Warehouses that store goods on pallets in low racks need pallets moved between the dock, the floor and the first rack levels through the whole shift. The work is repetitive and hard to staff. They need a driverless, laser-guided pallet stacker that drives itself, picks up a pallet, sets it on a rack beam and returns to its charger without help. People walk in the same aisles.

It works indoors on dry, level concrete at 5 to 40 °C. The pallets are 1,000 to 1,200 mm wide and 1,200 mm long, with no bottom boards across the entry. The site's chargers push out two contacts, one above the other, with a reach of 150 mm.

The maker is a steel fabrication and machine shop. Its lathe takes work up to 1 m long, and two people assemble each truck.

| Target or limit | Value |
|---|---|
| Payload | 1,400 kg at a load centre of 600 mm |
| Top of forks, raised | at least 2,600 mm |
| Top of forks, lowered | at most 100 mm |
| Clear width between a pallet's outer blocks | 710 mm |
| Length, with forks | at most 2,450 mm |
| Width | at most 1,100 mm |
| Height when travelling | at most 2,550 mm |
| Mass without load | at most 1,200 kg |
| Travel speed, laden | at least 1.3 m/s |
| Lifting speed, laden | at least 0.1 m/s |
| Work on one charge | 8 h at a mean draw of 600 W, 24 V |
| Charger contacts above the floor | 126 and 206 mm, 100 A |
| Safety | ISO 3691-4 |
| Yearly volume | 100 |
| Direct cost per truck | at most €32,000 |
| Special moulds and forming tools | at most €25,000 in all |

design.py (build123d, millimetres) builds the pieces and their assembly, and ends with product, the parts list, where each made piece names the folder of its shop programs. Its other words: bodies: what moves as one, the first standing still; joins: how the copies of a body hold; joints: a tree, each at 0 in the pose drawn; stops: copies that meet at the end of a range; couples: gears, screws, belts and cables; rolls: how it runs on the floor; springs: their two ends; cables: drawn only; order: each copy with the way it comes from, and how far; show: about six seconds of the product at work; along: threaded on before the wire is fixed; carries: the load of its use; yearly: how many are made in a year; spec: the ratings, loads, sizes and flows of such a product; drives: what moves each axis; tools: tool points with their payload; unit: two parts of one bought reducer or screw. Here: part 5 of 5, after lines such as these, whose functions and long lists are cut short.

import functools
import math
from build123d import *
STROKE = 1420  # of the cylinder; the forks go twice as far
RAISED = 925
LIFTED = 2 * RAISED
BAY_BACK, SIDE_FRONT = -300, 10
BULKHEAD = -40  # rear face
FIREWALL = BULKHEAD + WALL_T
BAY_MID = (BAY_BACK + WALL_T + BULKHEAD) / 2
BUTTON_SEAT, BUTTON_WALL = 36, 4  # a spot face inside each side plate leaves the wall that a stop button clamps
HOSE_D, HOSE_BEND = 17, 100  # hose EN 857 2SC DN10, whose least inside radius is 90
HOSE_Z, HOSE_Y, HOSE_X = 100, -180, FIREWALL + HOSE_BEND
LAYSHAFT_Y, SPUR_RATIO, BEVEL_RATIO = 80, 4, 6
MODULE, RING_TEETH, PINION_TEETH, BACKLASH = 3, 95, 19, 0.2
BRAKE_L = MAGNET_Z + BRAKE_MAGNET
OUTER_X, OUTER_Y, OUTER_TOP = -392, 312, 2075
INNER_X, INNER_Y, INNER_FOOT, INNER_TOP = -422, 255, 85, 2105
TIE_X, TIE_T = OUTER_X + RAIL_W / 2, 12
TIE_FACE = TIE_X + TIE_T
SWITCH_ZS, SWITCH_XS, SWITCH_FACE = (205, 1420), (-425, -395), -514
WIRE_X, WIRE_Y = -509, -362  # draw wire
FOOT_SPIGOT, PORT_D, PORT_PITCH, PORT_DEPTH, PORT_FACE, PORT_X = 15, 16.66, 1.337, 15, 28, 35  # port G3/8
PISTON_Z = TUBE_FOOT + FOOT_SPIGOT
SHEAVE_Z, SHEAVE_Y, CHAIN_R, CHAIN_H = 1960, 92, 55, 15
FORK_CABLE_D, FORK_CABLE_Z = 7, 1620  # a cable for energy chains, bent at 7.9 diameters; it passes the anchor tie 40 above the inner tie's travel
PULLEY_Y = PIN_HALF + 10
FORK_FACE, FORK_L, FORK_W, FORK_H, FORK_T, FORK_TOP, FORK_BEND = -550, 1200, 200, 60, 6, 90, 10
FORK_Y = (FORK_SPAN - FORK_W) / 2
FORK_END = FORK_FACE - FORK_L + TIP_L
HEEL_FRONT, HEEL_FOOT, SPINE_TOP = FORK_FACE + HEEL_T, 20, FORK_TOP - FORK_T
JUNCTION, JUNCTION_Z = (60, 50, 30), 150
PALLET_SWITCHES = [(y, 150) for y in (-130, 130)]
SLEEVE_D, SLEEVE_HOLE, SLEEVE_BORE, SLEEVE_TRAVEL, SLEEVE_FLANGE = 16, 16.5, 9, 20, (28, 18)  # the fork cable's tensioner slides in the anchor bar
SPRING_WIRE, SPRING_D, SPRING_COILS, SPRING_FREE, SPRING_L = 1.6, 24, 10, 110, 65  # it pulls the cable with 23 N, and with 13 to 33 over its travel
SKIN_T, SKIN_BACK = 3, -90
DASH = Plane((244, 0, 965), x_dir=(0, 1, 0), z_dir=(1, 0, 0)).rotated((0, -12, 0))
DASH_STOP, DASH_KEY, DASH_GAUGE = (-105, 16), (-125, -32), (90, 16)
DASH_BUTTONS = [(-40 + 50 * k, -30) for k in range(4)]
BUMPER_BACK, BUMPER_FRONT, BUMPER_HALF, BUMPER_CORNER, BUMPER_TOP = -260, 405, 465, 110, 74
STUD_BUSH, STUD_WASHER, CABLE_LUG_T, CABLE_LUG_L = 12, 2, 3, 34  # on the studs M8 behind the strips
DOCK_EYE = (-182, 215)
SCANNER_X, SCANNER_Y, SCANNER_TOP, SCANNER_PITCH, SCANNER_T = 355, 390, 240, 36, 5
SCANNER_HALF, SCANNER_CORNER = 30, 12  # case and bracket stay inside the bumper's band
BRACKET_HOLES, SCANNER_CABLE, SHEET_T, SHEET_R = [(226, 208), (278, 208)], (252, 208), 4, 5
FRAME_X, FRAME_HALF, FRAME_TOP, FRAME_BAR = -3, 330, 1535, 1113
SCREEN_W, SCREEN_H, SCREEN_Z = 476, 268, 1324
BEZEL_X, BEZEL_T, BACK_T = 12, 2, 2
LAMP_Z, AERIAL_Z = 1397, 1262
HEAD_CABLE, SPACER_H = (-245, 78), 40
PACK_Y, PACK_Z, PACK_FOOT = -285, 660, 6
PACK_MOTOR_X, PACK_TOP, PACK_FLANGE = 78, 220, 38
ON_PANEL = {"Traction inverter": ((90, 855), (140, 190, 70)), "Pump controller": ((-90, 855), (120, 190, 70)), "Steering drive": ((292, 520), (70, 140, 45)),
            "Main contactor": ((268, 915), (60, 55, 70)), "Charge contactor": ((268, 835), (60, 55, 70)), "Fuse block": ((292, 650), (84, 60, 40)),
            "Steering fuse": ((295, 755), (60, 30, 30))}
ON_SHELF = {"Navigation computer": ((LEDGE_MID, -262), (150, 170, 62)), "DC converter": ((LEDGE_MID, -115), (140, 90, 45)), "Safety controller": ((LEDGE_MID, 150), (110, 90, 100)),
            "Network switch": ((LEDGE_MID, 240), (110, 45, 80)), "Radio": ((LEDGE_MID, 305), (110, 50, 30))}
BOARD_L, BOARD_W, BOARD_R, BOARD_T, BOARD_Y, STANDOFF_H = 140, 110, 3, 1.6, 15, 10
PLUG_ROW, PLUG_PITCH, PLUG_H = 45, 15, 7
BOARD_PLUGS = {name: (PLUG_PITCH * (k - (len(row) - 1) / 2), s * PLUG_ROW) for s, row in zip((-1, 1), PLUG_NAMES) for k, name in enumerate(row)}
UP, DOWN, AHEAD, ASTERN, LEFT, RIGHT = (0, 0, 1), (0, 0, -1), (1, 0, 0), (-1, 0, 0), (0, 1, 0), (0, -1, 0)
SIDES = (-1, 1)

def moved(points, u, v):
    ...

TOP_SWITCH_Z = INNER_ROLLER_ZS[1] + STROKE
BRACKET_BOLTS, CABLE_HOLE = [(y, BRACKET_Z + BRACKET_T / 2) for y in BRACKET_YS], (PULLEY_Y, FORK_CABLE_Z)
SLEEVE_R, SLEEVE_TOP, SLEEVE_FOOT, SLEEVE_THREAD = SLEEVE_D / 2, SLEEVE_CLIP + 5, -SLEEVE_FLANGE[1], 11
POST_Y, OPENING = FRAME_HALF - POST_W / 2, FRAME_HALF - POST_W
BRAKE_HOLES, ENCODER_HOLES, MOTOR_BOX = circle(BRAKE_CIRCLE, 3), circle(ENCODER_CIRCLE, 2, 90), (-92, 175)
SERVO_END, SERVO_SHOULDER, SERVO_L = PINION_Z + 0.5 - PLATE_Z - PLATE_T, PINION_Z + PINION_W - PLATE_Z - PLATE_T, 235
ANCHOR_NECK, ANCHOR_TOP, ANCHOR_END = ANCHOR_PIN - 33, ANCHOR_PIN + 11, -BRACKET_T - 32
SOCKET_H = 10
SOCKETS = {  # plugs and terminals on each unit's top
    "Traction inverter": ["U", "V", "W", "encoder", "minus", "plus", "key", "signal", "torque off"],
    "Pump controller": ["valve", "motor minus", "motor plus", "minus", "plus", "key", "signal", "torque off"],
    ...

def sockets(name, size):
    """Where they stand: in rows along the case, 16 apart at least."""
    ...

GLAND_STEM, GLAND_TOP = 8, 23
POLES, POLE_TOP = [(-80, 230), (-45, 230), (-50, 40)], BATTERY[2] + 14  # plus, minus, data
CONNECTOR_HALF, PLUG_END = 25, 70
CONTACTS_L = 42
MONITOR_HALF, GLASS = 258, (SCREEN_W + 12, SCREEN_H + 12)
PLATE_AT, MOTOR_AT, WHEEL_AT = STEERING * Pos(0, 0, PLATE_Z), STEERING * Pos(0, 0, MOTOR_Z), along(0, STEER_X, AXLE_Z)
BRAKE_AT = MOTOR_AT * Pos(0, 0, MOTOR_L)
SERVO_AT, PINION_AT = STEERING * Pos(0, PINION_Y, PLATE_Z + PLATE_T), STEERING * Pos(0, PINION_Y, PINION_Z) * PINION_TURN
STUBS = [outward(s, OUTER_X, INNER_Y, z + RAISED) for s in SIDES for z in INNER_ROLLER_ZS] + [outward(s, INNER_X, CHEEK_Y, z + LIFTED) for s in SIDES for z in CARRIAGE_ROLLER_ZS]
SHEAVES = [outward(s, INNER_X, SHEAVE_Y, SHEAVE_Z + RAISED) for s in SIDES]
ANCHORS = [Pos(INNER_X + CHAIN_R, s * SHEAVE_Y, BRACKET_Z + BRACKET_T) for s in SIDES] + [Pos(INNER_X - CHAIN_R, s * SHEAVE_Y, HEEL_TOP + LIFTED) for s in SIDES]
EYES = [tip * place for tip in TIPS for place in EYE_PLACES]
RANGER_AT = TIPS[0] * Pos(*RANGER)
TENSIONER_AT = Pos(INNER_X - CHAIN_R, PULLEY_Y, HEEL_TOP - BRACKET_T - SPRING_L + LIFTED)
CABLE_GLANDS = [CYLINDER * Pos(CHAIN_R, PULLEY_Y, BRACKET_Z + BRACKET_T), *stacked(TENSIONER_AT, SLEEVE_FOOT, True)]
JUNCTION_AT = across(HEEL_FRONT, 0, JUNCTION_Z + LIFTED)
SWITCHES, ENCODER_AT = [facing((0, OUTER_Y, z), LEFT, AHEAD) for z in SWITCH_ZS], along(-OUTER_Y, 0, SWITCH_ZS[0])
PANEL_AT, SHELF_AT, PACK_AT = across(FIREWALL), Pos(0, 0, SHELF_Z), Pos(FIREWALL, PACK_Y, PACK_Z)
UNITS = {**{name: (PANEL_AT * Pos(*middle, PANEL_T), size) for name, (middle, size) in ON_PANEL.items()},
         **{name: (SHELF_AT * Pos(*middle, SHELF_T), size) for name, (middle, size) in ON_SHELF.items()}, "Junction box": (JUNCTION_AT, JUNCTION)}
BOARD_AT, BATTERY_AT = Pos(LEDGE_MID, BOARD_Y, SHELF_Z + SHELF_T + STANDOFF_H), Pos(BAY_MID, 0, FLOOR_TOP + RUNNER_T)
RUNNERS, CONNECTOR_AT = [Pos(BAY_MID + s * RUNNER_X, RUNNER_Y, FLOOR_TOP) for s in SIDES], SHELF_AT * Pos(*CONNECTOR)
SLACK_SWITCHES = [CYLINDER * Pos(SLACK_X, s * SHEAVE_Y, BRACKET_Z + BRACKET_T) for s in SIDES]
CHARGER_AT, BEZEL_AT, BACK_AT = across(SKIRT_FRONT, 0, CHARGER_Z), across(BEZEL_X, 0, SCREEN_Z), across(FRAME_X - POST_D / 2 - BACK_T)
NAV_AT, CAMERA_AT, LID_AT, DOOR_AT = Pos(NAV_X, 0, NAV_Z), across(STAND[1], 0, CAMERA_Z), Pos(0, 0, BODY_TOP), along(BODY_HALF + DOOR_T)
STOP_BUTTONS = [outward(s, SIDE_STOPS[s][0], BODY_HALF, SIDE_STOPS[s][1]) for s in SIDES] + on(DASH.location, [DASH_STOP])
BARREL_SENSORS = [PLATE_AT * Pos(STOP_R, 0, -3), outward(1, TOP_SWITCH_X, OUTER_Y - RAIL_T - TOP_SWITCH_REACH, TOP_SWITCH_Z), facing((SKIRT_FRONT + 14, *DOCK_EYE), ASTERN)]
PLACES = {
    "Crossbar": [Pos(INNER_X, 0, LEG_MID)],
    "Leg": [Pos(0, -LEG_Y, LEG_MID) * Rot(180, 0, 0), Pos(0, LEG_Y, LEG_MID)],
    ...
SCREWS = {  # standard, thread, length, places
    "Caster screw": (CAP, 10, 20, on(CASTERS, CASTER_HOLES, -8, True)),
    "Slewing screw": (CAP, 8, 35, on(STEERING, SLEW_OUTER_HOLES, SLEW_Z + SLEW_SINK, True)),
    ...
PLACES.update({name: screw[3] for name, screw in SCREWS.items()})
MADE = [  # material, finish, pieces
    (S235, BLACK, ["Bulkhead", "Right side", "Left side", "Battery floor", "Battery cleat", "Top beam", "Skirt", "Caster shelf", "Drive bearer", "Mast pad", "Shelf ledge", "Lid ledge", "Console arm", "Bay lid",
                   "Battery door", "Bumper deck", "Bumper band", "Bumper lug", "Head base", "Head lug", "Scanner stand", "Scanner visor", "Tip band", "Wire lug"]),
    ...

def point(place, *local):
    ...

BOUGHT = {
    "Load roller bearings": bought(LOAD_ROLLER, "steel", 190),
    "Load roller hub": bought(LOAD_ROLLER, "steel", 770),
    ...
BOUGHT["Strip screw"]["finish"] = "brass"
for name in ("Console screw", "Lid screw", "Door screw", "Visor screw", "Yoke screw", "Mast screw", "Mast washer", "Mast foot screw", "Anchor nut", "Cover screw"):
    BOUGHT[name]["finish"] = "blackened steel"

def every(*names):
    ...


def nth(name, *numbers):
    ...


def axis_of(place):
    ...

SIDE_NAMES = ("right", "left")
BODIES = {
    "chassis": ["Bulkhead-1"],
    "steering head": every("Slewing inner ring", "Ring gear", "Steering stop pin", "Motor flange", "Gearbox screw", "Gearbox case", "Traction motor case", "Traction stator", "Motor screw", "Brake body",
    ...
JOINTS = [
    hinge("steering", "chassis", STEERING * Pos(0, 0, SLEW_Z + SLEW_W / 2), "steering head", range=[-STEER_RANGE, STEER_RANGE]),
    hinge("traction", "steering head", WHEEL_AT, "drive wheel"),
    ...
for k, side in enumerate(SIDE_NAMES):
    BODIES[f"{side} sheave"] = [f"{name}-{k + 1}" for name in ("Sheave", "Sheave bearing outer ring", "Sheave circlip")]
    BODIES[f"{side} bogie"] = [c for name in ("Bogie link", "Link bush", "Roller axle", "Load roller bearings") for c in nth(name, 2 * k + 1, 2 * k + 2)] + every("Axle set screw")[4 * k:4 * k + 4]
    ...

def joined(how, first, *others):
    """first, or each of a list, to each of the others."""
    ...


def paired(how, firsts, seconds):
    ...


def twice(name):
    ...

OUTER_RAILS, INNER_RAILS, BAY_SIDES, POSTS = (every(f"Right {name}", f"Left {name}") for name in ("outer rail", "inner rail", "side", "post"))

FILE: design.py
JOINS = [  # MAG fillets, on both faces at the forks' ends; the cylinder's foot has a bevel weld on its spigot, and the screen frame is TIG welded
    *joined("weld", every("Leg"), "Crossbar-1", "Rear wall-1", "Bulkhead-1"), *paired("weld", every("Leg nose"), every("Leg")),
    *joined("weld", BAY_SIDES + ["Battery floor-1"], "Rear wall-1", "Bulkhead-1"), *joined("weld", "Top beam-1", "Bulkhead-1", *BAY_SIDES),
    *paired("weld", every("Shelf ledge", "Lid ledge"), 2 * BAY_SIDES), *joined("weld", every("Mast pad"), "Rear wall-1"), *joined("weld", "Battery cleat-1", "Right side-1"),
    *joined("weld", every("Caster shelf", "Drive bearer"), "Bulkhead-1", "Skirt-1"), *paired("weld", every("Drive bearer"), every("Caster shelf")),
    *joined("weld", "Skirt-1", *BAY_SIDES), *joined("weld", every("Console arm"), "Bulkhead-1", "Top beam-1"),
    *joined("weld", every("Hinge pin leaf"), "Left side-1"), *joined("weld", every("Hinge door leaf"), "Battery door-1"),
    *paired("press", every("Link bush"), every("Bogie link")), *joined("press", "Steering stop pin-1", "Ring gear-1"),
    *joined("weld", OUTER_RAILS, *every("Lower tie", "Middle tie", "Anchor tie", "Top tie")), *paired("weld", every("Mast foot", "Foot gusset"), 2 * OUTER_RAILS),
    *paired("weld", every("Foot gusset"), every("Mast foot")),
    *joined("weld", INNER_RAILS, *every("Inner tie", "Crosshead", "Crosshead deck")), *joined("weld", "Crosshead-1", "Crosshead deck-1"),
    *paired("weld", every("Stub axle"), [c for c in INNER_RAILS + every("Carriage cheek") for _ in range(2)]),
    *joined("weld", "Heel plate-1", *every("Carriage cheek", "Anchor bar", "Wire lug", "Fork", "Fork spine")), *joined("weld", every("Carriage cheek"), "Backrest bar-1", "Anchor bar-1"),
    *paired("weld", every("Fork spine"), twice("Fork")), *paired("weld", every("Tip plate"), every("Fork")), *paired("weld", every("Tip band"), every("Tip plate")),
    *paired("weld", every("Fork spine"), twice("Carriage cheek")), *paired("weld", every("Tip band"), every("Fork")),
    *paired("solder", every("Strip screw"), 2 * every("Charging strip")),  # the heads are silver brazed, so that no current passes a clamped face on the laminate
    *joined("weld", "Cylinder tube-1", "Cylinder foot-1", "Cylinder collar-1"), *paired("press", ["Guide bush-1", "Wiper-1"], every("Gland", "Gland cap")),
    *paired("press", every("Sheave bearing outer ring"), every("Sheave")),
    *joined("press", "Traction rotor-1", "Gearbox input-1", "Brake disc-1"),  # both slide on and drive by keys
    *joined("weld", POSTS, "Frame base-1", "Frame top-1", "Frame bar-1"), *joined("weld", "Bezel-1", *POSTS),
    *joined("weld", every("Scanner stand", "Head lug"), "Head base-1"),
    *joined("weld", "Bumper deck-1", "Bumper band-1", *every("Bumper lug")),
    *joined("glue", "Safety edge-1", "Bumper band-1"),
    *joined("glue", every("Cover block"), "Cover-1"), *paired("press", every("Cover insert"), every("Cover block")),  # the knurled inserts are pressed in hot
]


# ---- Order of assembly
def put(names, way=None, travel=None, **more):
    return {"put": [names] if isinstance(names, str) else names, **({"from": way, "travel": travel} if way else {}), **more}


def group(name, steps, way=None, travel=None, **more):
    return [{"group": name, "steps": steps}, put("@" + name, way, travel, **more)]


def axial(name, travel, only=None, sense=1):
    """Copies that come in along their own axes, those of one direction in one step."""
    ways = {}
    for copy, place in list(zip(every(name), PLACES[name]))[only or slice(None)]:
        ways.setdefault(tuple(sense * v + 0.0 for v in axis_of(place)), []).append(copy)
    return [put(names, way, travel) for way, names in ways.items()]


def screw_in(*names):
    return [step for name in names for step in axial(name, SCREWS[name][2] + 5)]


def sideways(names, travel):
    """The right one from the right, the left one from the left."""
    return [put(names[0], RIGHT, travel), put(names[1], LEFT, travel)]


def bogie(k):
    rollers = [put([f"Load roller {part}-{n}" for part in ("bearings", "hub", "tyre")], LEFT, 90) for n in (k, k + 1)]
    second = group(f"link {k + 1}", [put(f"Bogie link-{k + 1}"), put(f"Link bush-{k + 1}", RIGHT, 15)], LEFT, 15)
    return group(f"bogie {k}", [put(f"Bogie link-{k}"), put(f"Link bush-{k}", LEFT, 15), put(nth("Roller axle", k, k + 1), LEFT, 15), *rollers, *second,
                                put(every("Axle set screw")[2 * k - 2:2 * k + 2], UP, 15)], UP, 100)


def mast_rollers(first):
    steps = []
    for k in range(first, first + 4):
        way = axis_of(STUBS[k - 1])
        steps += [put([f"Mast roller race-{k}", f"Mast roller-{k}"], way, 45), put(f"Roller circlip-{k}", way, 10), put(f"Pad screw-{k}", [-v for v in way], 50), put(f"Side pad-{k}", way, 18)]
    return steps


def anchor(k):
    return [*group(f"anchor {k}", [put(f"Chain anchor-{k}"), put(f"Anchor nut-{3 * k - 2}", DOWN, 80)], UP, 65), put(f"Anchor nut-{3 * k - 1}", DOWN, 40), put(f"Anchor nut-{3 * k}", DOWN, 25)]


def sheave(k):
    way = axis_of(SHEAVES[k - 1])
    steps = [put(f"Sheave-{k}"), put([f"Sheave bearing outer ring-{k}", f"Sheave bearing inner ring-{k}"], way, 45), put(f"Sheave circlip-{k}", way, 12)]
    return [put(f"Sheave spacer-{k}", way, 85), *group(f"sheave {k}", steps, way, 55), put(f"Pin circlip-{k}", way, 15)]


def fork(k):
    return group(f"fork {k}", [put(f"Fork-{k}"), put(f"Fork spine-{2 * k - 1}", DOWN, 20), put(f"Fork spine-{2 * k}", DOWN, 20),
                               *group(f"tip {k}", [put(f"Tip plate-{k}"), put(f"Tip band-{k}", DOWN, 10)], ASTERN, 20)], DOWN, 220)


def stop_button(k):
    way = axis_of(STOP_BUTTONS[k - 1])
    return [put([f"Stop button-{k}", f"Stop button head-{k}"], way, 25), put(f"Contact block-{k}", path=[[-30 * v for v in way], *[[0, 0, 120]] * (k < 3)])]


DRIVE_PLATE = [
    put("Drive plate-1"), put(every("Slewing outer ring", "Slewing inner ring"), DOWN, 10), *screw_in("Slewing screw", "Steering stop"),
    *group("steering motor", [put(every("Steering motor", "Steering shaft")), put("Pinion key-1", list(Plane(PINION_AT).x_dir), 10)], UP, 100), *screw_in("Steering motor screw"),
    put("Steering pinion-1", DOWN, 45), put("Pinion washer-1", DOWN, 10), *screw_in("Pinion screw"),
]
DRIVE_UNIT = [  # stacked on the gearbox, which stands in a fixture; each piece drops onto a pilot
    put(every("Gearbox case", "Gearbox input", "Gearbox layshaft", "Gearbox output")), *group("ring gear", [put("Ring gear-1"), put("Steering stop pin-1", UP, 30)], UP, 80),
    *group("drive plate", DRIVE_PLATE, UP, 90), put("Motor flange-1", UP, 40), *screw_in("Gearbox screw"),
    put(every("Drive wheel rim", "Drive tyre"), RIGHT, 50), *screw_in("Wheel screw"),
    put(every("Traction motor case", "Traction stator", "Traction rotor"), UP, 75), *screw_in("Motor screw"),
    put(every("Brake friction plate", "Brake disc", "Brake armature", "Brake body"), UP, 90), *screw_in("Brake screw"), put("Traction encoder-1", UP, 30), *screw_in("Encoder screw"),
    put("Home switch-1", UP, 30), put("Sensor nut-1", UP, 45),
]
OUTER_MAST = [put("Lower tie-1"), put(OUTER_RAILS, ASTERN, 20), put(every("Middle tie", "Anchor tie", "Top tie"), AHEAD, 20), put(every("Mast foot"), DOWN, 20), put(every("Foot gusset"), ASTERN, 60)]
INNER_MAST = [put("Inner tie-1"), put(INNER_RAILS, ASTERN, 20), put("Crosshead deck-1", UP, 20), put("Crosshead-1", AHEAD, 20), *axial("Stub axle", 15, slice(4)), *mast_rollers(1)]
LIFT_CYLINDER = [
    put("Cylinder tube-1"), put("Cylinder foot-1", DOWN, 25), put("Cylinder collar-1", UP, 50), put("Anchor bracket-1", DOWN, 1650), put("Cylinder set screw-1", ASTERN, 20),
    *group("plunger", [put("Plunger-1"), *group("gland cap", [put("Gland cap-1"), put("Wiper-1", UP, 12)], DOWN, 620),
                       *group("gland", [put("Gland-1"), put("Guide bush-1", DOWN, 45), put("Rod seal-1", UP, 15), put("Gland O-ring-1", DOWN, 32), put("Bleed screw-1", LEFT, 16)], DOWN, 600),
                       put("Piston-1", DOWN, 15), *screw_in("Piston screw")], UP, 620), *screw_in("Gland screw"),
    *group("yoke", [put("Yoke-1"), put("Sheave pin-1", LEFT, 170), *axial("Yoke set screw", 25, slice(1, 2)), *sheave(1), *sheave(2), put("Cable pulley-1", LEFT, 10), put("Pulley screw-1", LEFT, 45),
                    put(every("Chain keeper"), LEFT, 290), *axial("Yoke set screw", 25, slice(2, 4))], UP, 40),
    *axial("Yoke set screw", 25, slice(1)), put("Burst valve-1", AHEAD, 20), *anchor(1), *anchor(2), put(every("Slack-chain switch"), AHEAD, 30), *screw_in("Slack switch screw"),
    put("Cable gland-1", UP, 15),
]
FORK_CARRIAGE = [
    put("Heel plate-1"), put(every("Carriage cheek"), AHEAD, 20), put("Anchor bar-1", AHEAD, 170), put("Backrest bar-1", ASTERN, 30), *fork(1), *fork(2), put("Wire lug-1", AHEAD, 20),
    *axial("Stub axle", 15, slice(4, 8)), *mast_rollers(5), *anchor(3), *anchor(4), put(every("Fork eye", "Fork ranger"), DOWN, 60), put(every("Pallet switch"), ASTERN, 20),
    put("Junction box-1", AHEAD, 150), *screw_in("Eye screw", "Rocker screw", "Junction screw"),
    *group("tensioner", [put("Tensioner sleeve-1"), put("Cable gland-2", DOWN, 15), put("Tensioner spring-1", UP, 120)], DOWN, 60), put("Tensioner circlip-1", UP, 10),
]
MAST = [
    *OUTER_MAST, *group("inner mast", INNER_MAST, UP, 1100), *group("cylinder", LIFT_CYLINDER, ASTERN, 180), put(every("Bracket washer"), AHEAD, 10), *screw_in("Yoke screw", "Bracket screw"),
    *group("carriage", FORK_CARRIAGE, DOWN, 2450), put("Tie grommet-1", AHEAD, 20), put("Mast guard-1", AHEAD, 20), put(every("Guard washer"), AHEAD, 10), *screw_in("Guard screw"),
]
SCREEN = [
    put("Frame base-1"), put(POSTS, UP, 10), put("Frame bar-1", AHEAD, 60), put("Frame top-1", UP, 50), put("Bezel-1", AHEAD, 20), put("Post grommet-1", LEFT, 10),
    put(every("Monitor", "Monitor glass", "Monitor gasket"), ASTERN, 50), *screw_in("Bezel screw"),
    put("Screen back-1", ASTERN, 10), *screw_in("Back screw"), *sideways(every("Amber lamp"), 15), put("Aerial-1", LEFT, 15),
]
HEAD = [
    put("Head base-1"), put(every("Scanner stand", "Head lug"), UP, 10), put(every("Head grommet", "Head standoff"), UP, 10),
    put(every("Navigation scanner", "Navigation scanner window"), UP, 10), put("Depth camera-1", AHEAD, 10), *screw_in("Navigation screw", "Camera screw"),
    put("Head shell-1", UP, 250), put("Scanner visor-1", UP, 80), *screw_in("Head screw", "Visor screw"),
]
CHARGING_PLATE = [
    put("Charging plate-1"), *[step for k in (1, 2) for step in group(f"strip {k}", [put(f"Charging strip-{k}"), put(nth("Strip screw", k, k + 2), AHEAD, 65)], AHEAD, 65)],
    put(every("Stud bush"), ASTERN, 40), put(every("Stud washer"), ASTERN, 30), put(every("Strip nut")[:4], ASTERN, 30),
]
CONSOLE = [put("Console-1"), *stop_button(3), *[step for name in ("Key switch", "Battery gauge", "Push button") for step in axial(name, 25)], *axial("Contact block", 20, slice(3, 9), -1)]
# The holes for the mast's screws and the cylinder's spigot are drilled after welding, in chassis and outer mast, from one pair of jigs that stand on the legs and under the feet
ORDER = [  # weldments are coated before anything is fitted; chains, hose and harness go in, and the cylinder is bled, before the cover goes on
    put("Rear wall-1"), put(every("Leg"), DOWN, 60), put("Crossbar-1", DOWN, 70), put(every("Leg nose"), ASTERN, 20), put("Bulkhead-1", AHEAD, 20), put("Battery floor-1", LEFT, 800), put("Top beam-1", UP, 20),
    put(every("Mast pad"), ASTERN, 20), put(every("Caster shelf"), AHEAD, 20), put(every("Drive bearer", "Console arm"), AHEAD, 260), *sideways(BAY_SIDES, 20), put("Skirt-1", AHEAD, 360),
    put(every("Shelf ledge"), UP, 330), put(every("Lid ledge"), UP, 20), put("Battery cleat-1", LEFT, 800), put(every("Hinge pin leaf"), LEFT, 10),
    *[step for name in ("Window edge trim", "Slot edge trim", "Hose grommet", "Blanking plug") for step in axial(name, 20)],
    *bogie(1), *bogie(3), put("Bogie pivot-1", LEFT, 120), put("Bogie pivot-2", LEFT, 120), put(every("Pivot set screw"), UP, 30), put(every("Battery runner"), LEFT, 800), *screw_in("Runner screw"),
    *[put([f"Caster {part}-{k}" for part in ("top", "fork", "wheel")], DOWN, 150) for k in (1, 2)], *screw_in("Caster screw"),
    *group("charging plate", CHARGING_PLATE, AHEAD, 45), put(every("Charging plate washer"), AHEAD, 15), *screw_in("Charging plate screw"), put(every("Cable lug"), ASTERN, 20), put(nth("Strip nut", 5, 6), ASTERN, 20),
    *group("drive unit", DRIVE_UNIT, path=[[0, 0, 270], [400, 0, 0]]), *screw_in("Drive plate screw"),
    *group("mast", MAST, UP, 1000), *screw_in("Mast foot screw"), put(nth("Mast shim", 1, 2), RIGHT, 60), put(nth("Mast shim", 3, 4), LEFT, 60), put(every("Mast washer"), ASTERN, 10), *screw_in("Mast screw"),
    put(every("Height switch", "Top switch"), LEFT, 20), put("Sensor nut-2", LEFT, 55), put("Height encoder-1", RIGHT, 20), *screw_in("Switch screw"),
    *group("power pack", [put("Pack manifold-1"), put("Pack tank-1", DOWN, 35), put("Pump motor-1", UP, 10), *screw_in("Tank screw", "Pump motor screw")], AHEAD, 360), *screw_in("Pack screw"),
    *group("power panel", [put("Power panel-1"), put(every(*ON_PANEL), AHEAD, 10), *screw_in("Panel unit screw")], AHEAD, 360), *screw_in("Panel screw"),
    put("Docking eye-1", AHEAD, 60), put("Sensor nut-3", ASTERN, 40),
    *group("bumper", [put("Bumper deck-1"), put("Bumper band-1", DOWN, 10), put(every("Bumper lug"), UP, 10), put("Safety edge-1", DOWN, 60)], DOWN, 100), *screw_in("Bumper screw"),
    put(every("Right scanner bracket", "Left scanner bracket"), AHEAD, 20), *screw_in("Scanner bracket screw"), put(every("Skirt grommet"), AHEAD, 20),
    *[put([f"Corner safety scanner-{k}", f"Corner scanner window-{k}"], AHEAD, 70) for k in (1, 2)], *screw_in("Scanner screw"),
    *group("head", HEAD, AHEAD, 40), *screw_in("Head bolt"),
    *group("screen", SCREEN, UP, 20), *screw_in("Frame screw"),
    *group("console", CONSOLE, path=[[3, 0, 20], [380, 0, 30]]), *screw_in("Console screw"),
    put("Battery-1", LEFT, 800), *screw_in("Battery screw"),
    *group("controls", [put("Control shelf-1"), put(every(*ON_SHELF, "Board standoff"), UP, 15), put("IO board-1", UP, 10), *screw_in("Shelf unit screw", "Board screw"),
                        put(every("Battery socket", "Battery plug"), DOWN, 10), *screw_in("Socket screw")], UP, 380), *screw_in("Shelf screw"),
    *stop_button(1), *stop_button(2), *group("door", [put("Battery door-1"), put(every("Hinge door leaf"), LEFT, 10)], path=[[0, 0, 55], [-8, 0, 0], [0, 30, 0]]), *screw_in("Door screw"),
    *group("lid", [put("Bay lid-1"), put("Lid handle-1", UP, 10), *screw_in("Handle screw")], UP, 20), *screw_in("Lid screw"),
    *group("cover", [put("Cover-1"), put(every("Cover block"), ASTERN, 120), *axial("Cover insert", 15)], AHEAD, 380), *screw_in("Cover screw"),
]

# ---- Cables, hose and chains
# A cable holds all the cores of its unit. Lugs, plugs, hose ends, and the clips and ties that take the strain are left out
def cable(d, *route, finish="black rubber", bend=None):
    """route: corners on the chassis, or (body, corner); each is rounded to bend, else to 3.5 diameters, or on the inner mast to the sheave."""
    bodies = [stop[0] if len(tuple(stop)) == 2 else "chassis" for stop in route]
    corners = [Vector(stop[1] if len(tuple(stop)) == 2 else stop) for stop in route]
    ways = [(b - a).normalized() for a, b in zip(corners, corners[1:])]
    through = [(bodies[0], corners[0], ways[0])]
    for body, corner, before, after in zip(bodies[1:], corners[1:], ways, ways[1:]):
        half, r = math.radians(before.get_angle(after)) / 2, CHAIN_R if body == "inner mast" else bend or 3.5 * d
        if half < 0.05:
            through.append((body, corner, after))
            continue
        middle = corner + (after - before).normalized() * r * (1 / math.cos(half) - 1)
        through += [(body, corner - before * r * math.tan(half), before), (body, middle, (before + after).normalized()), (body, corner + after * r * math.tan(half), after)]
    through.append((bodies[-1], corners[-1], ways[-1]))
    kept = [stop for stop, last in zip(through, [None] + through) if not last or (stop[1] - last[1]).length > 0.5]
    return {"d": d, "finish": finish, "through": [[body, [round(v, 2) for v in at], [round(v, 4) for v in way]] for body, at, way in kept]}


def spot(place, x=0, y=0, z=0):
    return (place * Pos(x, y, z)).position


def riding(body, *corners):
    return [(body, corner) for corner in corners]


def plug(name, socket):
    if name == "IO board":
        return spot(BOARD_AT, *BOARD_PLUGS[socket], BOARD_T + PLUG_H)
    place, size = UNITS[name]
    return spot(place, *sockets(name, size)[SOCKETS[name].index(socket)], size[2] + SOCKET_H)


def leave(name, socket, level):
    """Straight out of a plug: forward to x = level on the panel, up to z = level in the bay."""
    at = plug(name, socket)
    return [at, Vector(level, at.Y, at.Z) if name in ON_PANEL else Vector(at.X, at.Y, level)]


def enter(name, socket, level):
    return leave(name, socket, level)[::-1]


def link(d, start, end, level, **more):
    return cable(d, *leave(*start, level), *enter(*end, level), **more)


def lug(name, socket, side):
    """A second lead that leaves a stud sideways."""
    return plug(name, socket) + Vector(-3, 7 * side, 0)


def through_bulkhead(y, z, *end):
    return [(FIREWALL + 45, y, z), (BULKHEAD - 25, y, z), *enter(*end)]


def down_the_mast(y, z, *end):
    """Along a rail and through the rear wall."""
    return [(MAST_LANE, y, z), (BAY_BACK + 35, y, z), (BAY_BACK + 35, y, end[2]), *enter(*end)]


def down_the_post(side, x, y, z, low, *end):
    return [(FRAME_X + x, side * (POST_Y + y), z), (FRAME_X + x, side * (POST_Y + y), low), (BULKHEAD - 25, side * (POST_Y + y), low), *enter(*end)]


def over_the_sheave(y):
    top = SHEAVE_Z + RAISED + CHAIN_R
    return riding("inner mast", (INNER_X + CHAIN_R, y, top), (INNER_X - CHAIN_R, y, top))


def behind(at, length):
    """Out of the back of a contact block on the console."""
    return [spot(DASH.location, *at, -SKIN_T - CONTACTS_L - step) for step in (0, length)]


def from_the_tip(sensor, back, side, k):
    """In the slot between the fork's inner wall and its spine, away from the leg; under the heel plate, up its front and across to the junction box."""
    start = [spot(sensor, back + step, 0, -4 - 4.5 * k) for step in (0, 12)]
    x, y, z, way_z = HEEL_FRONT + 13 + 4.5 * k, side * (FORK_Y - FORK_W / 2 + FORK_T + 8), start[1].Z, JUNCTION_Z + 20 - 4.5 * (3 - k) + LIFTED
    return cable(4, *riding("carriage", *start, (FORK_END - 15, start[1].Y, z), (FORK_END + 90, y, z), (x, y, z), (x, y, way_z), (x, side * JUNCTION[0] / 2, way_z)))


def to_safety(d, start, y, z, socket):
    """From the drive bay, through the bulkhead's notch."""
    return cable(d, *start, *through_bulkhead(y, z, SAFETY, socket, z), finish="yellow rubber")


MAST_LANE, RED = BAY_BACK - 10, "red rubber"
INVERTER, PUMP, STEER, FUSES, SAFETY, BOARD = "Traction inverter", "Pump controller", "Steering drive", "Fuse block", "Safety controller", "IO board"
COMPUTER, CONVERTER, NETWORK, MAIN, CHARGE = "Navigation computer", "DC converter", "Network switch", "Main contactor", "Charge contactor"
FORK_BRANCH = Vector(BAY_BACK + 40, 130, 855)
PLUS, MINUS, DATA = (spot(BATTERY_AT, *pole, POLE_TOP) for pole in POLES)
STUDS = [spot(lug_at, CABLE_LUG_L, 0, CABLE_LUG_T / 2) for lug_at in PLACES["Cable lug"]]
PLUG_ENDS, SOCKET_ENDS = ([spot(CONNECTOR_AT, x, y, -21) for x in (10, -10)] for y in (PLUG_END, -CONNECTOR_HALF))  # plus, minus
# Supply rails; all hang on the battery connector, and the battery has a fuse of its own
#   Battery, 25.6 V, 200 A fuse, main contactor: traction inverter (200 A), pump controller (200 A), steering drive (behind a 60 A fuse); leads of 35 mm2, and 10 mm2 to the steering drive.
#   Key, 25.6 V, 10 A fuse, the key switch's second contact: the key inputs of the three drives. It keeps their logic alive, and precharges their capacitors before the main contactor closes.
#   Charge, 29 V, 100 A: strips, brass studs M8, charge contactor, 150 A fuse; leads of 25 mm2. The plus strip is dead until the truck has docked.
#   Controls, 24 V, 14 A: 40 A fuse, leads of 6 mm2, DC converter (switched on by the key): computer and monitor, safety controller with scanners and brake, network switch and its clients, IO board.
#   Logic, 3.3 V, 0.5 A: regulator on the IO board.
# Drivers and inputs
#   Traction motor: three leads of 16 mm2 from the inverter. Its encoder: one cable to the inverter, one to the safety controller. Its brake: the safety controller's brake output, both poles switched.
#   Steering motor with its encoder, and the home switch: steering drive. Pump motor (two leads) and lowering valve: pump controller.
#   Lamps, charge contactor: outputs of the IO board. Pressure transmitter, top switch, both slack-chain switches (they end lowering), docking eye, console buttons: its inputs.
#   Height encoder, battery, drives, and the junction box with the distance sensor and pallet switches: CAN, through the IO board to the computer.
#   Navigation scanner, depth camera, radio, safety controller (state, warning fields, the call for the docking field): network switch.
# Stop circuit, two channels from each input to the drives (ISO 3691-4)
#   In: three stop buttons, safety edge, two corner scanners, the six fork eyes (cores of their own in the fork cable), wheel speed and direction, steering angle, low and middle height switch, reset button.
#   Out: safe torque off of each of the three drives (the pump's also shuts the lowering valve); the brake; and the main contactor, whose mirror contact is read back before each start.
#   A scanner or fork eye brakes by the motor, then takes the torque off and closes the brake. A button, the edge, overspeed or a fault also drops the main contactor, and needs the reset button.
#   The scanners' fields follow speed and steering angle. Forks first, with the forks above the low switch, and in the short docking field, more than 0.3 m/s is overspeed.
CABLES = [
    *[cable(CHAIN_H, spot(fixed, z=ANCHOR_TOP), *over_the_sheave(s * SHEAVE_Y), ("carriage", spot(moving, z=ANCHOR_TOP)), finish="blackened steel")
      for s, fixed, moving in zip(SIDES, ANCHORS, ANCHORS[2:])],  # leaf chains BL534
    cable(HOSE_D, (HOSE_X, HOSE_Y, PACK_Z - 12), (HOSE_X, HOSE_Y, HOSE_Z), (BAY_MID + 30, HOSE_Y, HOSE_Z), (BAY_MID - 30, 0, HOSE_Z), (INNER_X + PORT_X + 28, 0, HOSE_Z),
          bend=HOSE_BEND),  # hydraulic hose 3/8, 330 bar
    cable(1, spot(ENCODER_AT, WIRE_X, 0, -WIRE_Y - OUTER_Y), ("carriage", spot(PLACES["Wire lug"][0], WIRE_X)), finish="steel"),  # draw wire
    # battery and drives
    *[cable(12, pole, (pole.X, pole.Y, end.Z), (pole.X, y, end.Z), (end.X, y, end.Z), end, finish=finish) for pole, end, y, finish in zip((PLUS, MINUS), PLUG_ENDS, (373, 358), (RED, "black rubber"))],
    cable(12, SOCKET_ENDS[0], SOCKET_ENDS[0] - (0, 45, 0), (-45, 175, 672), (75, 175, 669), *enter(FUSES, "in", 75), finish=RED),
    cable(12, SOCKET_ENDS[1], SOCKET_ENDS[1] - (0, 70, 0), (-45, 150, 672), (105, 150, 669), *enter(INVERTER, "minus", 105)),
    link(12, (FUSES, "drives"), (MAIN, "in"), 130, finish=RED),
    link(12, (MAIN, "out"), (INVERTER, "plus"), 100, finish=RED),
    cable(12, lug(INVERTER, "plus", -1), lug(PUMP, "plus", 1), finish=RED),
    cable(12, lug(INVERTER, "minus", -1), lug(PUMP, "minus", 1)),
    cable(7, lug(INVERTER, "plus", 1), (55, 215, 900), (55, 215, 790), *enter("Steering fuse", "in", 55), finish=RED),
    cable(7, *leave("Steering fuse", "out", 55), (55, 362, 740), (58, 362, 570), *enter(STEER, "plus", 58), finish=RED),
    cable(7, lug(INVERTER, "minus", 1), (55, 202, 882), (30, 215, 600), (58, 235, 520), *enter(STEER, "minus", 58)),

    *[cable(12, *leave(PUMP, socket, 105), (105, -190, top), spot(PACK_AT, x, 0, top - PACK_Z), spot(PACK_AT, x, 0, PACK_TOP), finish=finish)
      for socket, x, top, finish in (("motor minus", PACK_MOTOR_X + 22, 925, "black rubber"), ("motor plus", PACK_MOTOR_X - 22, 945, RED))],
    *[cable(9, *riding("steering head", spot(MOTOR_AT, MOTOR_BOX[0], y, MOTOR_BOX[1]), spot(MOTOR_AT, MOTOR_BOX[0], y, 310)), (150 + y, y - 45, 770 - 1.3 * y), *enter(INVERTER, socket, 185 + y), finish="orange rubber")
      for socket, y in (("U", 20), ("V", 0), ("W", -20))],  # a slack loop over the steering axis
    cable(7, *riding("steering head", spot(BRAKE_AT, z=BRAKE_L + 42), spot(BRAKE_AT, z=BRAKE_L + 75)), (225, -20, 780), *enter(INVERTER, "encoder", 225)),
    cable(5, *leave(FUSES, "key", 115), (125, 250, 800), (125, 40, 945), *behind(moved([DASH_KEY], 0, -9)[0], 55)[::-1], finish=RED),
    cable(5, *behind(moved([DASH_KEY], 0, 9)[0], 30), (140, 20, 925), *enter(INVERTER, "key", 140), finish=RED),
    cable(5, lug(INVERTER, "key", -1), lug(PUMP, "key", 1), finish=RED),
    cable(5, lug(INVERTER, "key", 1), (138, 180, 897), (138, 345, 700), *enter(STEER, "key", 138), finish=RED),
    cable(9, spot(SERVO_AT, z=SERVO_L + 12), spot(SERVO_AT, z=SERVO_L + 46), (175, 240, 640), *enter(STEER, "motor", 120)),
    cable(5, spot(BARREL_SENSORS[0], z=58), spot(BARREL_SENSORS[0], z=85), (250, 130, 425), *enter(STEER, "home", 120)),
    cable(5, *leave(STEER, "signal", 150), (150, 330, 700), (150, 310, 955), *enter(INVERTER, "signal", 150)),
    cable(5, lug(INVERTER, "signal", -1), lug(PUMP, "signal", 1)),
    cable(5, *leave(PUMP, "signal", 80), (80, -60, 978), *through_bulkhead(-20, 978, BOARD, "drives", 978)),
    cable(5, *leave(MAIN, "coil", 76), (76, 215, 955), (60, 175, 980), *through_bulkhead(175, 980, SAFETY, "contactor", 980)),
    # charging
    cable(10, STUDS[1], (303, 150, STUDS[1].Z), (303, 150, 430), (200, 260, 560), *enter(CHARGE, "in", 200), finish=RED),
    cable(10, STUDS[0], (303, 175, STUDS[0].Z), (303, 175, 450), (215, 215, 600), (180, 170, 882), plug(INVERTER, "minus") + (2, 4, -6)),
    link(10, (CHARGE, "out"), (FUSES, "charge"), 100, finish=RED),
    cable(5, *leave(CHARGE, "coil", 170), (170, 200, 960), (100, 160, 992), *through_bulkhead(160, 992, BOARD, "charge contactor", 992)),
    # supply and network of the controls
    cable(8, *leave(FUSES, "controls", 60), (60, 325, 718), (40, 240, 718), (5, 128, 718), (5, 128, 650), (-85, 128, 650), (-85, -54, 650), (-85, -54, 830), *enter(CONVERTER, "plus", 830), finish=RED),
    cable(8, SOCKET_ENDS[1] + (-11, 0, 0), (-136, 150, 695), (-96, 90, 634), (-96, -54, 634), (-96, -54, 850), *enter(CONVERTER, "minus", 850)),
    cable(5, DATA, DATA + (0, 0, 45), (-72, -54, 680), (-72, -54, 790), *enter(BOARD, "battery", 790)),
    link(6, (CONVERTER, "computer"), (COMPUTER, "supply"), 825), link(6, (CONVERTER, "board"), (BOARD, "supply"), 810),
    link(6, (CONVERTER, "safety"), (SAFETY, "supply"), 862), link(6, (CONVERTER, "switch"), (NETWORK, "supply"), 872),
    link(5, (COMPUTER, "CAN"), (BOARD, "computer"), 845), link(6, (COMPUTER, "network"), (NETWORK, "computer"), 882, finish="blue rubber"),
    link(6, (NETWORK, "radio"), ("Radio", "network"), 840, finish="blue rubber"),
    link(6, (NETWORK, "safety"), (SAFETY, "network"), 866, finish="blue rubber"),
    # screen frame and sensor head
    cable(7, spot(BEZEL_AT, -MONITOR_HALF, AERIAL_Z - SCREEN_Z, FRAME_X - 4 - BEZEL_X), *down_the_post(-1, -4, 4, AERIAL_Z, 982, COMPUTER, "monitor", 982)),
    *[cable(4, (FRAME_X, s * (FRAME_HALF - 8), LAMP_Z), *down_the_post(s, 0, -3, LAMP_Z, 992, BOARD, f"{side} lamp", 1000)) for s, side in zip(SIDES, SIDE_NAMES)],
    cable(3, (FRAME_X, FRAME_HALF - 8, AERIAL_Z), *down_the_post(1, 0, 1, AERIAL_Z, 984, "Radio", "aerial", 984)),
    *[cable(6, *start, (HEAD_CABLE[0] + u, HEAD_CABLE[1], 2120), (HEAD_CABLE[0] + u, HEAD_CABLE[1], z), (MAST_LANE, 125, z), (MAST_LANE, y, z), *down_the_mast(y, low, NETWORK, socket, level))
      for socket, start, u, y, z, low, level in (("scanner", [spot(NAV_AT, 0, 53, 4), spot(NAV_AT, 0, 80, 4)], -4, 272, 2012, 845, 892),
                                                 ("camera", [spot(CAMERA_AT, 15, 10, 14), spot(CAMERA_AT, 55, 10, 11), (-165, 78, 2120)], 4, 280, 2024, 835, 902))],
    # mast and forks
    *[cable(5, spot(at, SWITCH_FACE + 56, 0, 30), (MAST_LANE - 8, OUTER_Y + 30, z), (MAST_LANE, y, z), *down_the_mast(y, low, SAFETY, socket, level), finish="yellow rubber")
      for at, z, socket, y, low, level in zip(SWITCHES, SWITCH_ZS, ("low switch", "middle switch"), (296, 290), (815, 825), (912, 920))],
    cable(5, spot(BARREL_SENSORS[1], z=58), spot(BARREL_SENSORS[1], z=78), (-345, OUTER_Y + 61, TOP_SWITCH_Z), (MAST_LANE, 303, TOP_SWITCH_Z), *down_the_mast(303, 845, BOARD, "top switch", 928)),
    cable(5, spot(ENCODER_AT, -450, 0, 30), (MAST_LANE - 8, -OUTER_Y - 30, SWITCH_ZS[0]), (MAST_LANE, -285, SWITCH_ZS[0] + 30), *down_the_mast(-285, 830, BOARD, "height encoder", 890)),
    *[cable(4, spot(at, 4, s * 18, 62), (TIE_X + 6, s * 150, 1737), (TIE_X + 6, s * 264, 1737), (MAST_LANE + 18, s * 264, 1737), (MAST_LANE, s * 264, 1640), *down_the_mast(s * 264, 850, BOARD, f"{side} chain", 880))
      for at, s, side in zip(SLACK_SWITCHES, SIDES, SIDE_NAMES)],
    # The fork cable climbs in front of the guard, clear of all that moves. Two glands grip the length that runs over the pulley, and the tensioner keeps it taut; a slack loop leads on to the junction box
    cable(FORK_CABLE_D, *leave(BOARD, "fork", FORK_BRANCH.Z), FORK_BRANCH, (BAY_BACK + 40, 215, FORK_BRANCH.Z), (BAY_BACK + 40, 272, 806), (MAST_LANE, 272, 806), (MAST_LANE, 253, 900), (MAST_LANE, 253, 1500),
          (TIE_FACE + 30, *CABLE_HOLE), (INNER_X + CHAIN_R, *CABLE_HOLE), spot(CABLE_GLANDS[0], z=GLAND_TOP), *over_the_sheave(PULLEY_Y),
          *riding("cable tensioner", spot(TENSIONER_AT, z=SLEEVE_TOP), spot(CABLE_GLANDS[1], z=GLAND_TOP)),
          *riding("carriage", (INNER_X - CHAIN_R, PULLEY_Y, 88 + LIFTED), (HEEL_FRONT + 21, 0, 93 + LIFTED), spot(JUNCTION_AT, 0, -JUNCTION[1] / 2, 21))),
    *[from_the_tip(eye, 19, SIDES[n // 3], n % 3) for n, eye in enumerate(EYES)], from_the_tip(RANGER_AT, 30, -1, 3),
    *[cable(4, *riding("carriage", (FORK_FACE, y, z + LIFTED), (HEEL_FRONT + 9, y, z + LIFTED), (HEEL_FRONT + 9, math.copysign(JUNCTION[0] / 2, y), z - 18 + LIFTED))) for y, z in PALLET_SWITCHES],
    # hydraulics, docking and console
    cable(5, spot(PACK_AT, 195, -25), spot(PACK_AT, 214, -25), spot(PACK_AT, 214, 45, 90), *enter(PUMP, "valve", 184)),
    cable(5, spot(PACK_AT, 185, 30, 10), spot(PACK_AT, 210, 30, 10), (160, -298, 977), *through_bulkhead(-298, 977, BOARD, "pressure", 958)),
    cable(5, spot(BARREL_SENSORS[2], z=58), (200, DOCK_EYE[0], DOCK_EYE[1]), (150, -195, 250), (150, -280, 250), (110, -365, 290), (110, -365, 977), (60, -338, 977), *through_bulkhead(-338, 977, BOARD, "docking eye", 948)),
    *[cable(4, *behind(a, 16), *behind(b, 16)[::-1]) for a, b in zip(moved(DASH_BUTTONS, 6, 0), moved(DASH_BUTTONS[1:], -6, 0) + [DASH_GAUGE])],
    cable(7, *behind(moved(DASH_BUTTONS, -6, 0)[0], 40), (80, 10, 990), *through_bulkhead(30, 990, BOARD, "console", 990)),
    cable(5, *behind(DASH_KEY, 40), (80, -125, 985), *through_bulkhead(-125, 985, CONVERTER, "key", 985)),
    # stop circuit
    cable(5, *behind(DASH_STOP, 30), (90, 100, 1001), *through_bulkhead(140, 1001, SAFETY, "console stop", 1001), finish="yellow rubber"),
    to_safety(5, [*behind(moved(DASH_BUTTONS, 0, 10)[2], 40), (80, 50, 1000)], 45, 1000, "reset"),
    to_safety(5, [*leave(INVERTER, "torque off", 75), (75, 90, 978)], 90, 978, "inverter"),
    to_safety(5, [*leave(PUMP, "torque off", 76), (76, -90, 986)], -90, 986, "pump"),
    to_safety(7, [*leave(STEER, "torque off", 162), (162, 320, 700), (162, 290, 950), (100, 120, 985)], 120, 985, "steering"),  # with the steering angle
    *[to_safety(5, [*riding("steering head", spot(BRAKE_AT, *at), spot(BRAKE_AT, *at[:2], BRAKE_L + 90)), (235, y - 90, 800), (170, y, 925), (100, y, 992)], y, 992, socket)
      for at, y, socket in (((48, 20, BRAKE_L), 62, "brake"), ((0, 16, BRAKE_L + 32), 75, "encoder"))],  # slack loops over the steering axis
    cable(5, FORK_BRANCH + (0, 70, 0), *enter(SAFETY, "fork eyes", FORK_BRANCH.Z + 5), finish="yellow rubber"),  # branches off the fork cable
    *[cable(5, *[spot(at, z=-BUTTON_WALL - CONTACTS_L - step) for step in (0, 25)], *enter(SAFETY, f"{side} stop", 938), finish="yellow rubber") for at, side in zip(STOP_BUTTONS, SIDE_NAMES)],
    *[cable(6, (SCANNER_X - 5, s * (SCANNER_Y - SCANNER_HALF), SCANNER_CABLE[1]), (SCANNER_X - 5, s * SCANNER_CABLE[0], SCANNER_CABLE[1]), (270, s * SCANNER_CABLE[0], SCANNER_CABLE[1]), (125, s * 365, 270), (125, s * 365, 986),
            (60, s * 351, 986), *through_bulkhead(s * 351, 986, SAFETY, f"{side} scanner", 1008)) for s, side in zip(SIDES, SIDE_NAMES)],
    cable(5, (BUMPER_BACK, -BUMPER_HALF - 15, 47), (BUMPER_BACK - 22, -BUMPER_HALF - 15, 47), (MAST_LANE, -400, 60), (MAST_LANE, -385, 120), (MAST_LANE, -300, 260), *down_the_mast(-300, 840, SAFETY, "edge", 902), finish="yellow rubber"),
]


product = {
    "name": "Driverless laser-guided pallet stacker (autonomous forklift robot)",
    "yearly": 100,
    "pieces": {**{name: {"folder": name.lower().replace(" ", "_"), "material": material, "finish": finish} for material, finish, names in MADE for name in names}, **BOUGHT},
    "bodies": BODIES,
    "joins": JOINS,
    "joints": JOINTS,
    "stops": [{"joint": "mast", "at": -RAISED, "between": ["Piston-1", "Cylinder foot-1"]}, {"joint": "mast", "at": STROKE - RAISED, "between": ["Piston-1", "Gland-1"]},
              {"joint": "cable tensioner", "at": -SLEEVE_TRAVEL, "between": ["Tensioner circlip-1", "Anchor bar-1"]},
              {"joint": "cable tensioner", "at": SLEEVE_TRAVEL, "between": ["Tensioner sleeve-1", "Anchor bar-1"]}],
    "springs": [{"copy": "Tensioner spring-1", "from": ["cable tensioner", point(TENSIONER_AT)], "to": ["carriage", point(TENSIONER_AT, 0, 0, SPRING_L)]}],
    "couples": [
        {"follows": "forks", "drive": "mast", "ratio": 1, "cable": True},  # two leaf chains lift the carriage once more by the stroke; they stand among the cables
        {"follows": "steering pinion", "drive": "steering", "ratio": -RING_TEETH / PINION_TEETH, "between": ["Steering pinion-1", "Ring gear-1"]},
        {"follows": "layshaft", "drive": "traction", "ratio": BEVEL_RATIO, "between": ["Gearbox layshaft-1", "Gearbox output-1"], "unit": True},
        {"follows": "traction rotor", "drive": "layshaft", "ratio": -SPUR_RATIO, "between": ["Gearbox input-1", "Gearbox layshaft-1"], "unit": True},
    ],
    "rolls": {"along": AHEAD, "driven_by": "traction",
              "wheels": [["traction", "Drive tyre-1"], *[[f"load roller {k}", f"Load roller tyre-{k}"] for k in range(1, 5)], *[[f"{side} caster wheel", f"Caster wheel-{k}"] for k, side in enumerate(SIDE_NAMES, 1)]]},
    "drives": [
        {"joint": "traction", "by": ["Traction stator-1", "Traction rotor-1"], "rated": 105, "peak": 260, "speed": 750, "brake": True},  # 4.8 N m x 24 x 0.91; 1.5 m/s
        {"joint": "steering", "by": ["Steering motor-1", "Steering shaft-1"], "rated": 180, "peak": 450, "speed": 90, "brake": False},  # 1.27 N m x 35 x 5 x 0.81
        # On the 50 mm plunger: 173 bar from 2.2 kW x 0.85 at 6.5 l/min, and 190 bar at the relief valve. The brake is the check valve
        {"joint": "mast", "by": ["Cylinder tube-1", "Plunger-1"], "rated": 33900, "peak": 37300, "speed": 55, "brake": True},
    ],
    # 1400 kg at a load centre of 600. It travels with the forks low, and then tips sideways at 20 degrees laden and 27 empty; laden at full height at 6.5, or at 4 without the casters' help.
    "tools": [{"on": f"Fork-{k}", "at": [FORK_FACE - 600, s * FORK_Y, FORK_TOP + LIFTED], "payload_kg": 700} for k, s in enumerate(SIDES, 1)],
    "carries": [{"on": every("Fork"), "newtons": 13730}],
    "cables": CABLES,
    "order": ORDER,
    "show": [
        {"move": {"traction": -200}, "seconds": 1},
        {"move": {"mast": -50}, "seconds": 0.5},
        {"move": {"traction": 250}, "seconds": 1},
        {"move": {"mast": -RAISED}, "seconds": 1.3},
        {"move": {"steering": 80}, "seconds": 0.5},
        {"move": {"steering": -40}, "seconds": 0.6},
        {"move": {"steering": 0}, "seconds": 0.3},
        {"move": {"traction": 0}, "seconds": 0.7},
        {"move": {"mast": STROKE - RAISED}, "seconds": 1.6},
        {"move": {"mast": 0}, "seconds": 0.7},
    ],
    "spec": {"grams": 1060000, "size": [2190, 1000, 3057], "volts": 24, "watts": 600, "run_hours": 8, "loads": [{"in": "Cylinder tube-1", "bar": 190}],
             "flows": [{"of": "hydraulic oil", "bar": 190, "in": [INNER_X + PORT_X + 24, 0, HOSE_Z], "out": [INNER_X, 0, PISTON_Z - 5], "bore": 7}]},
}
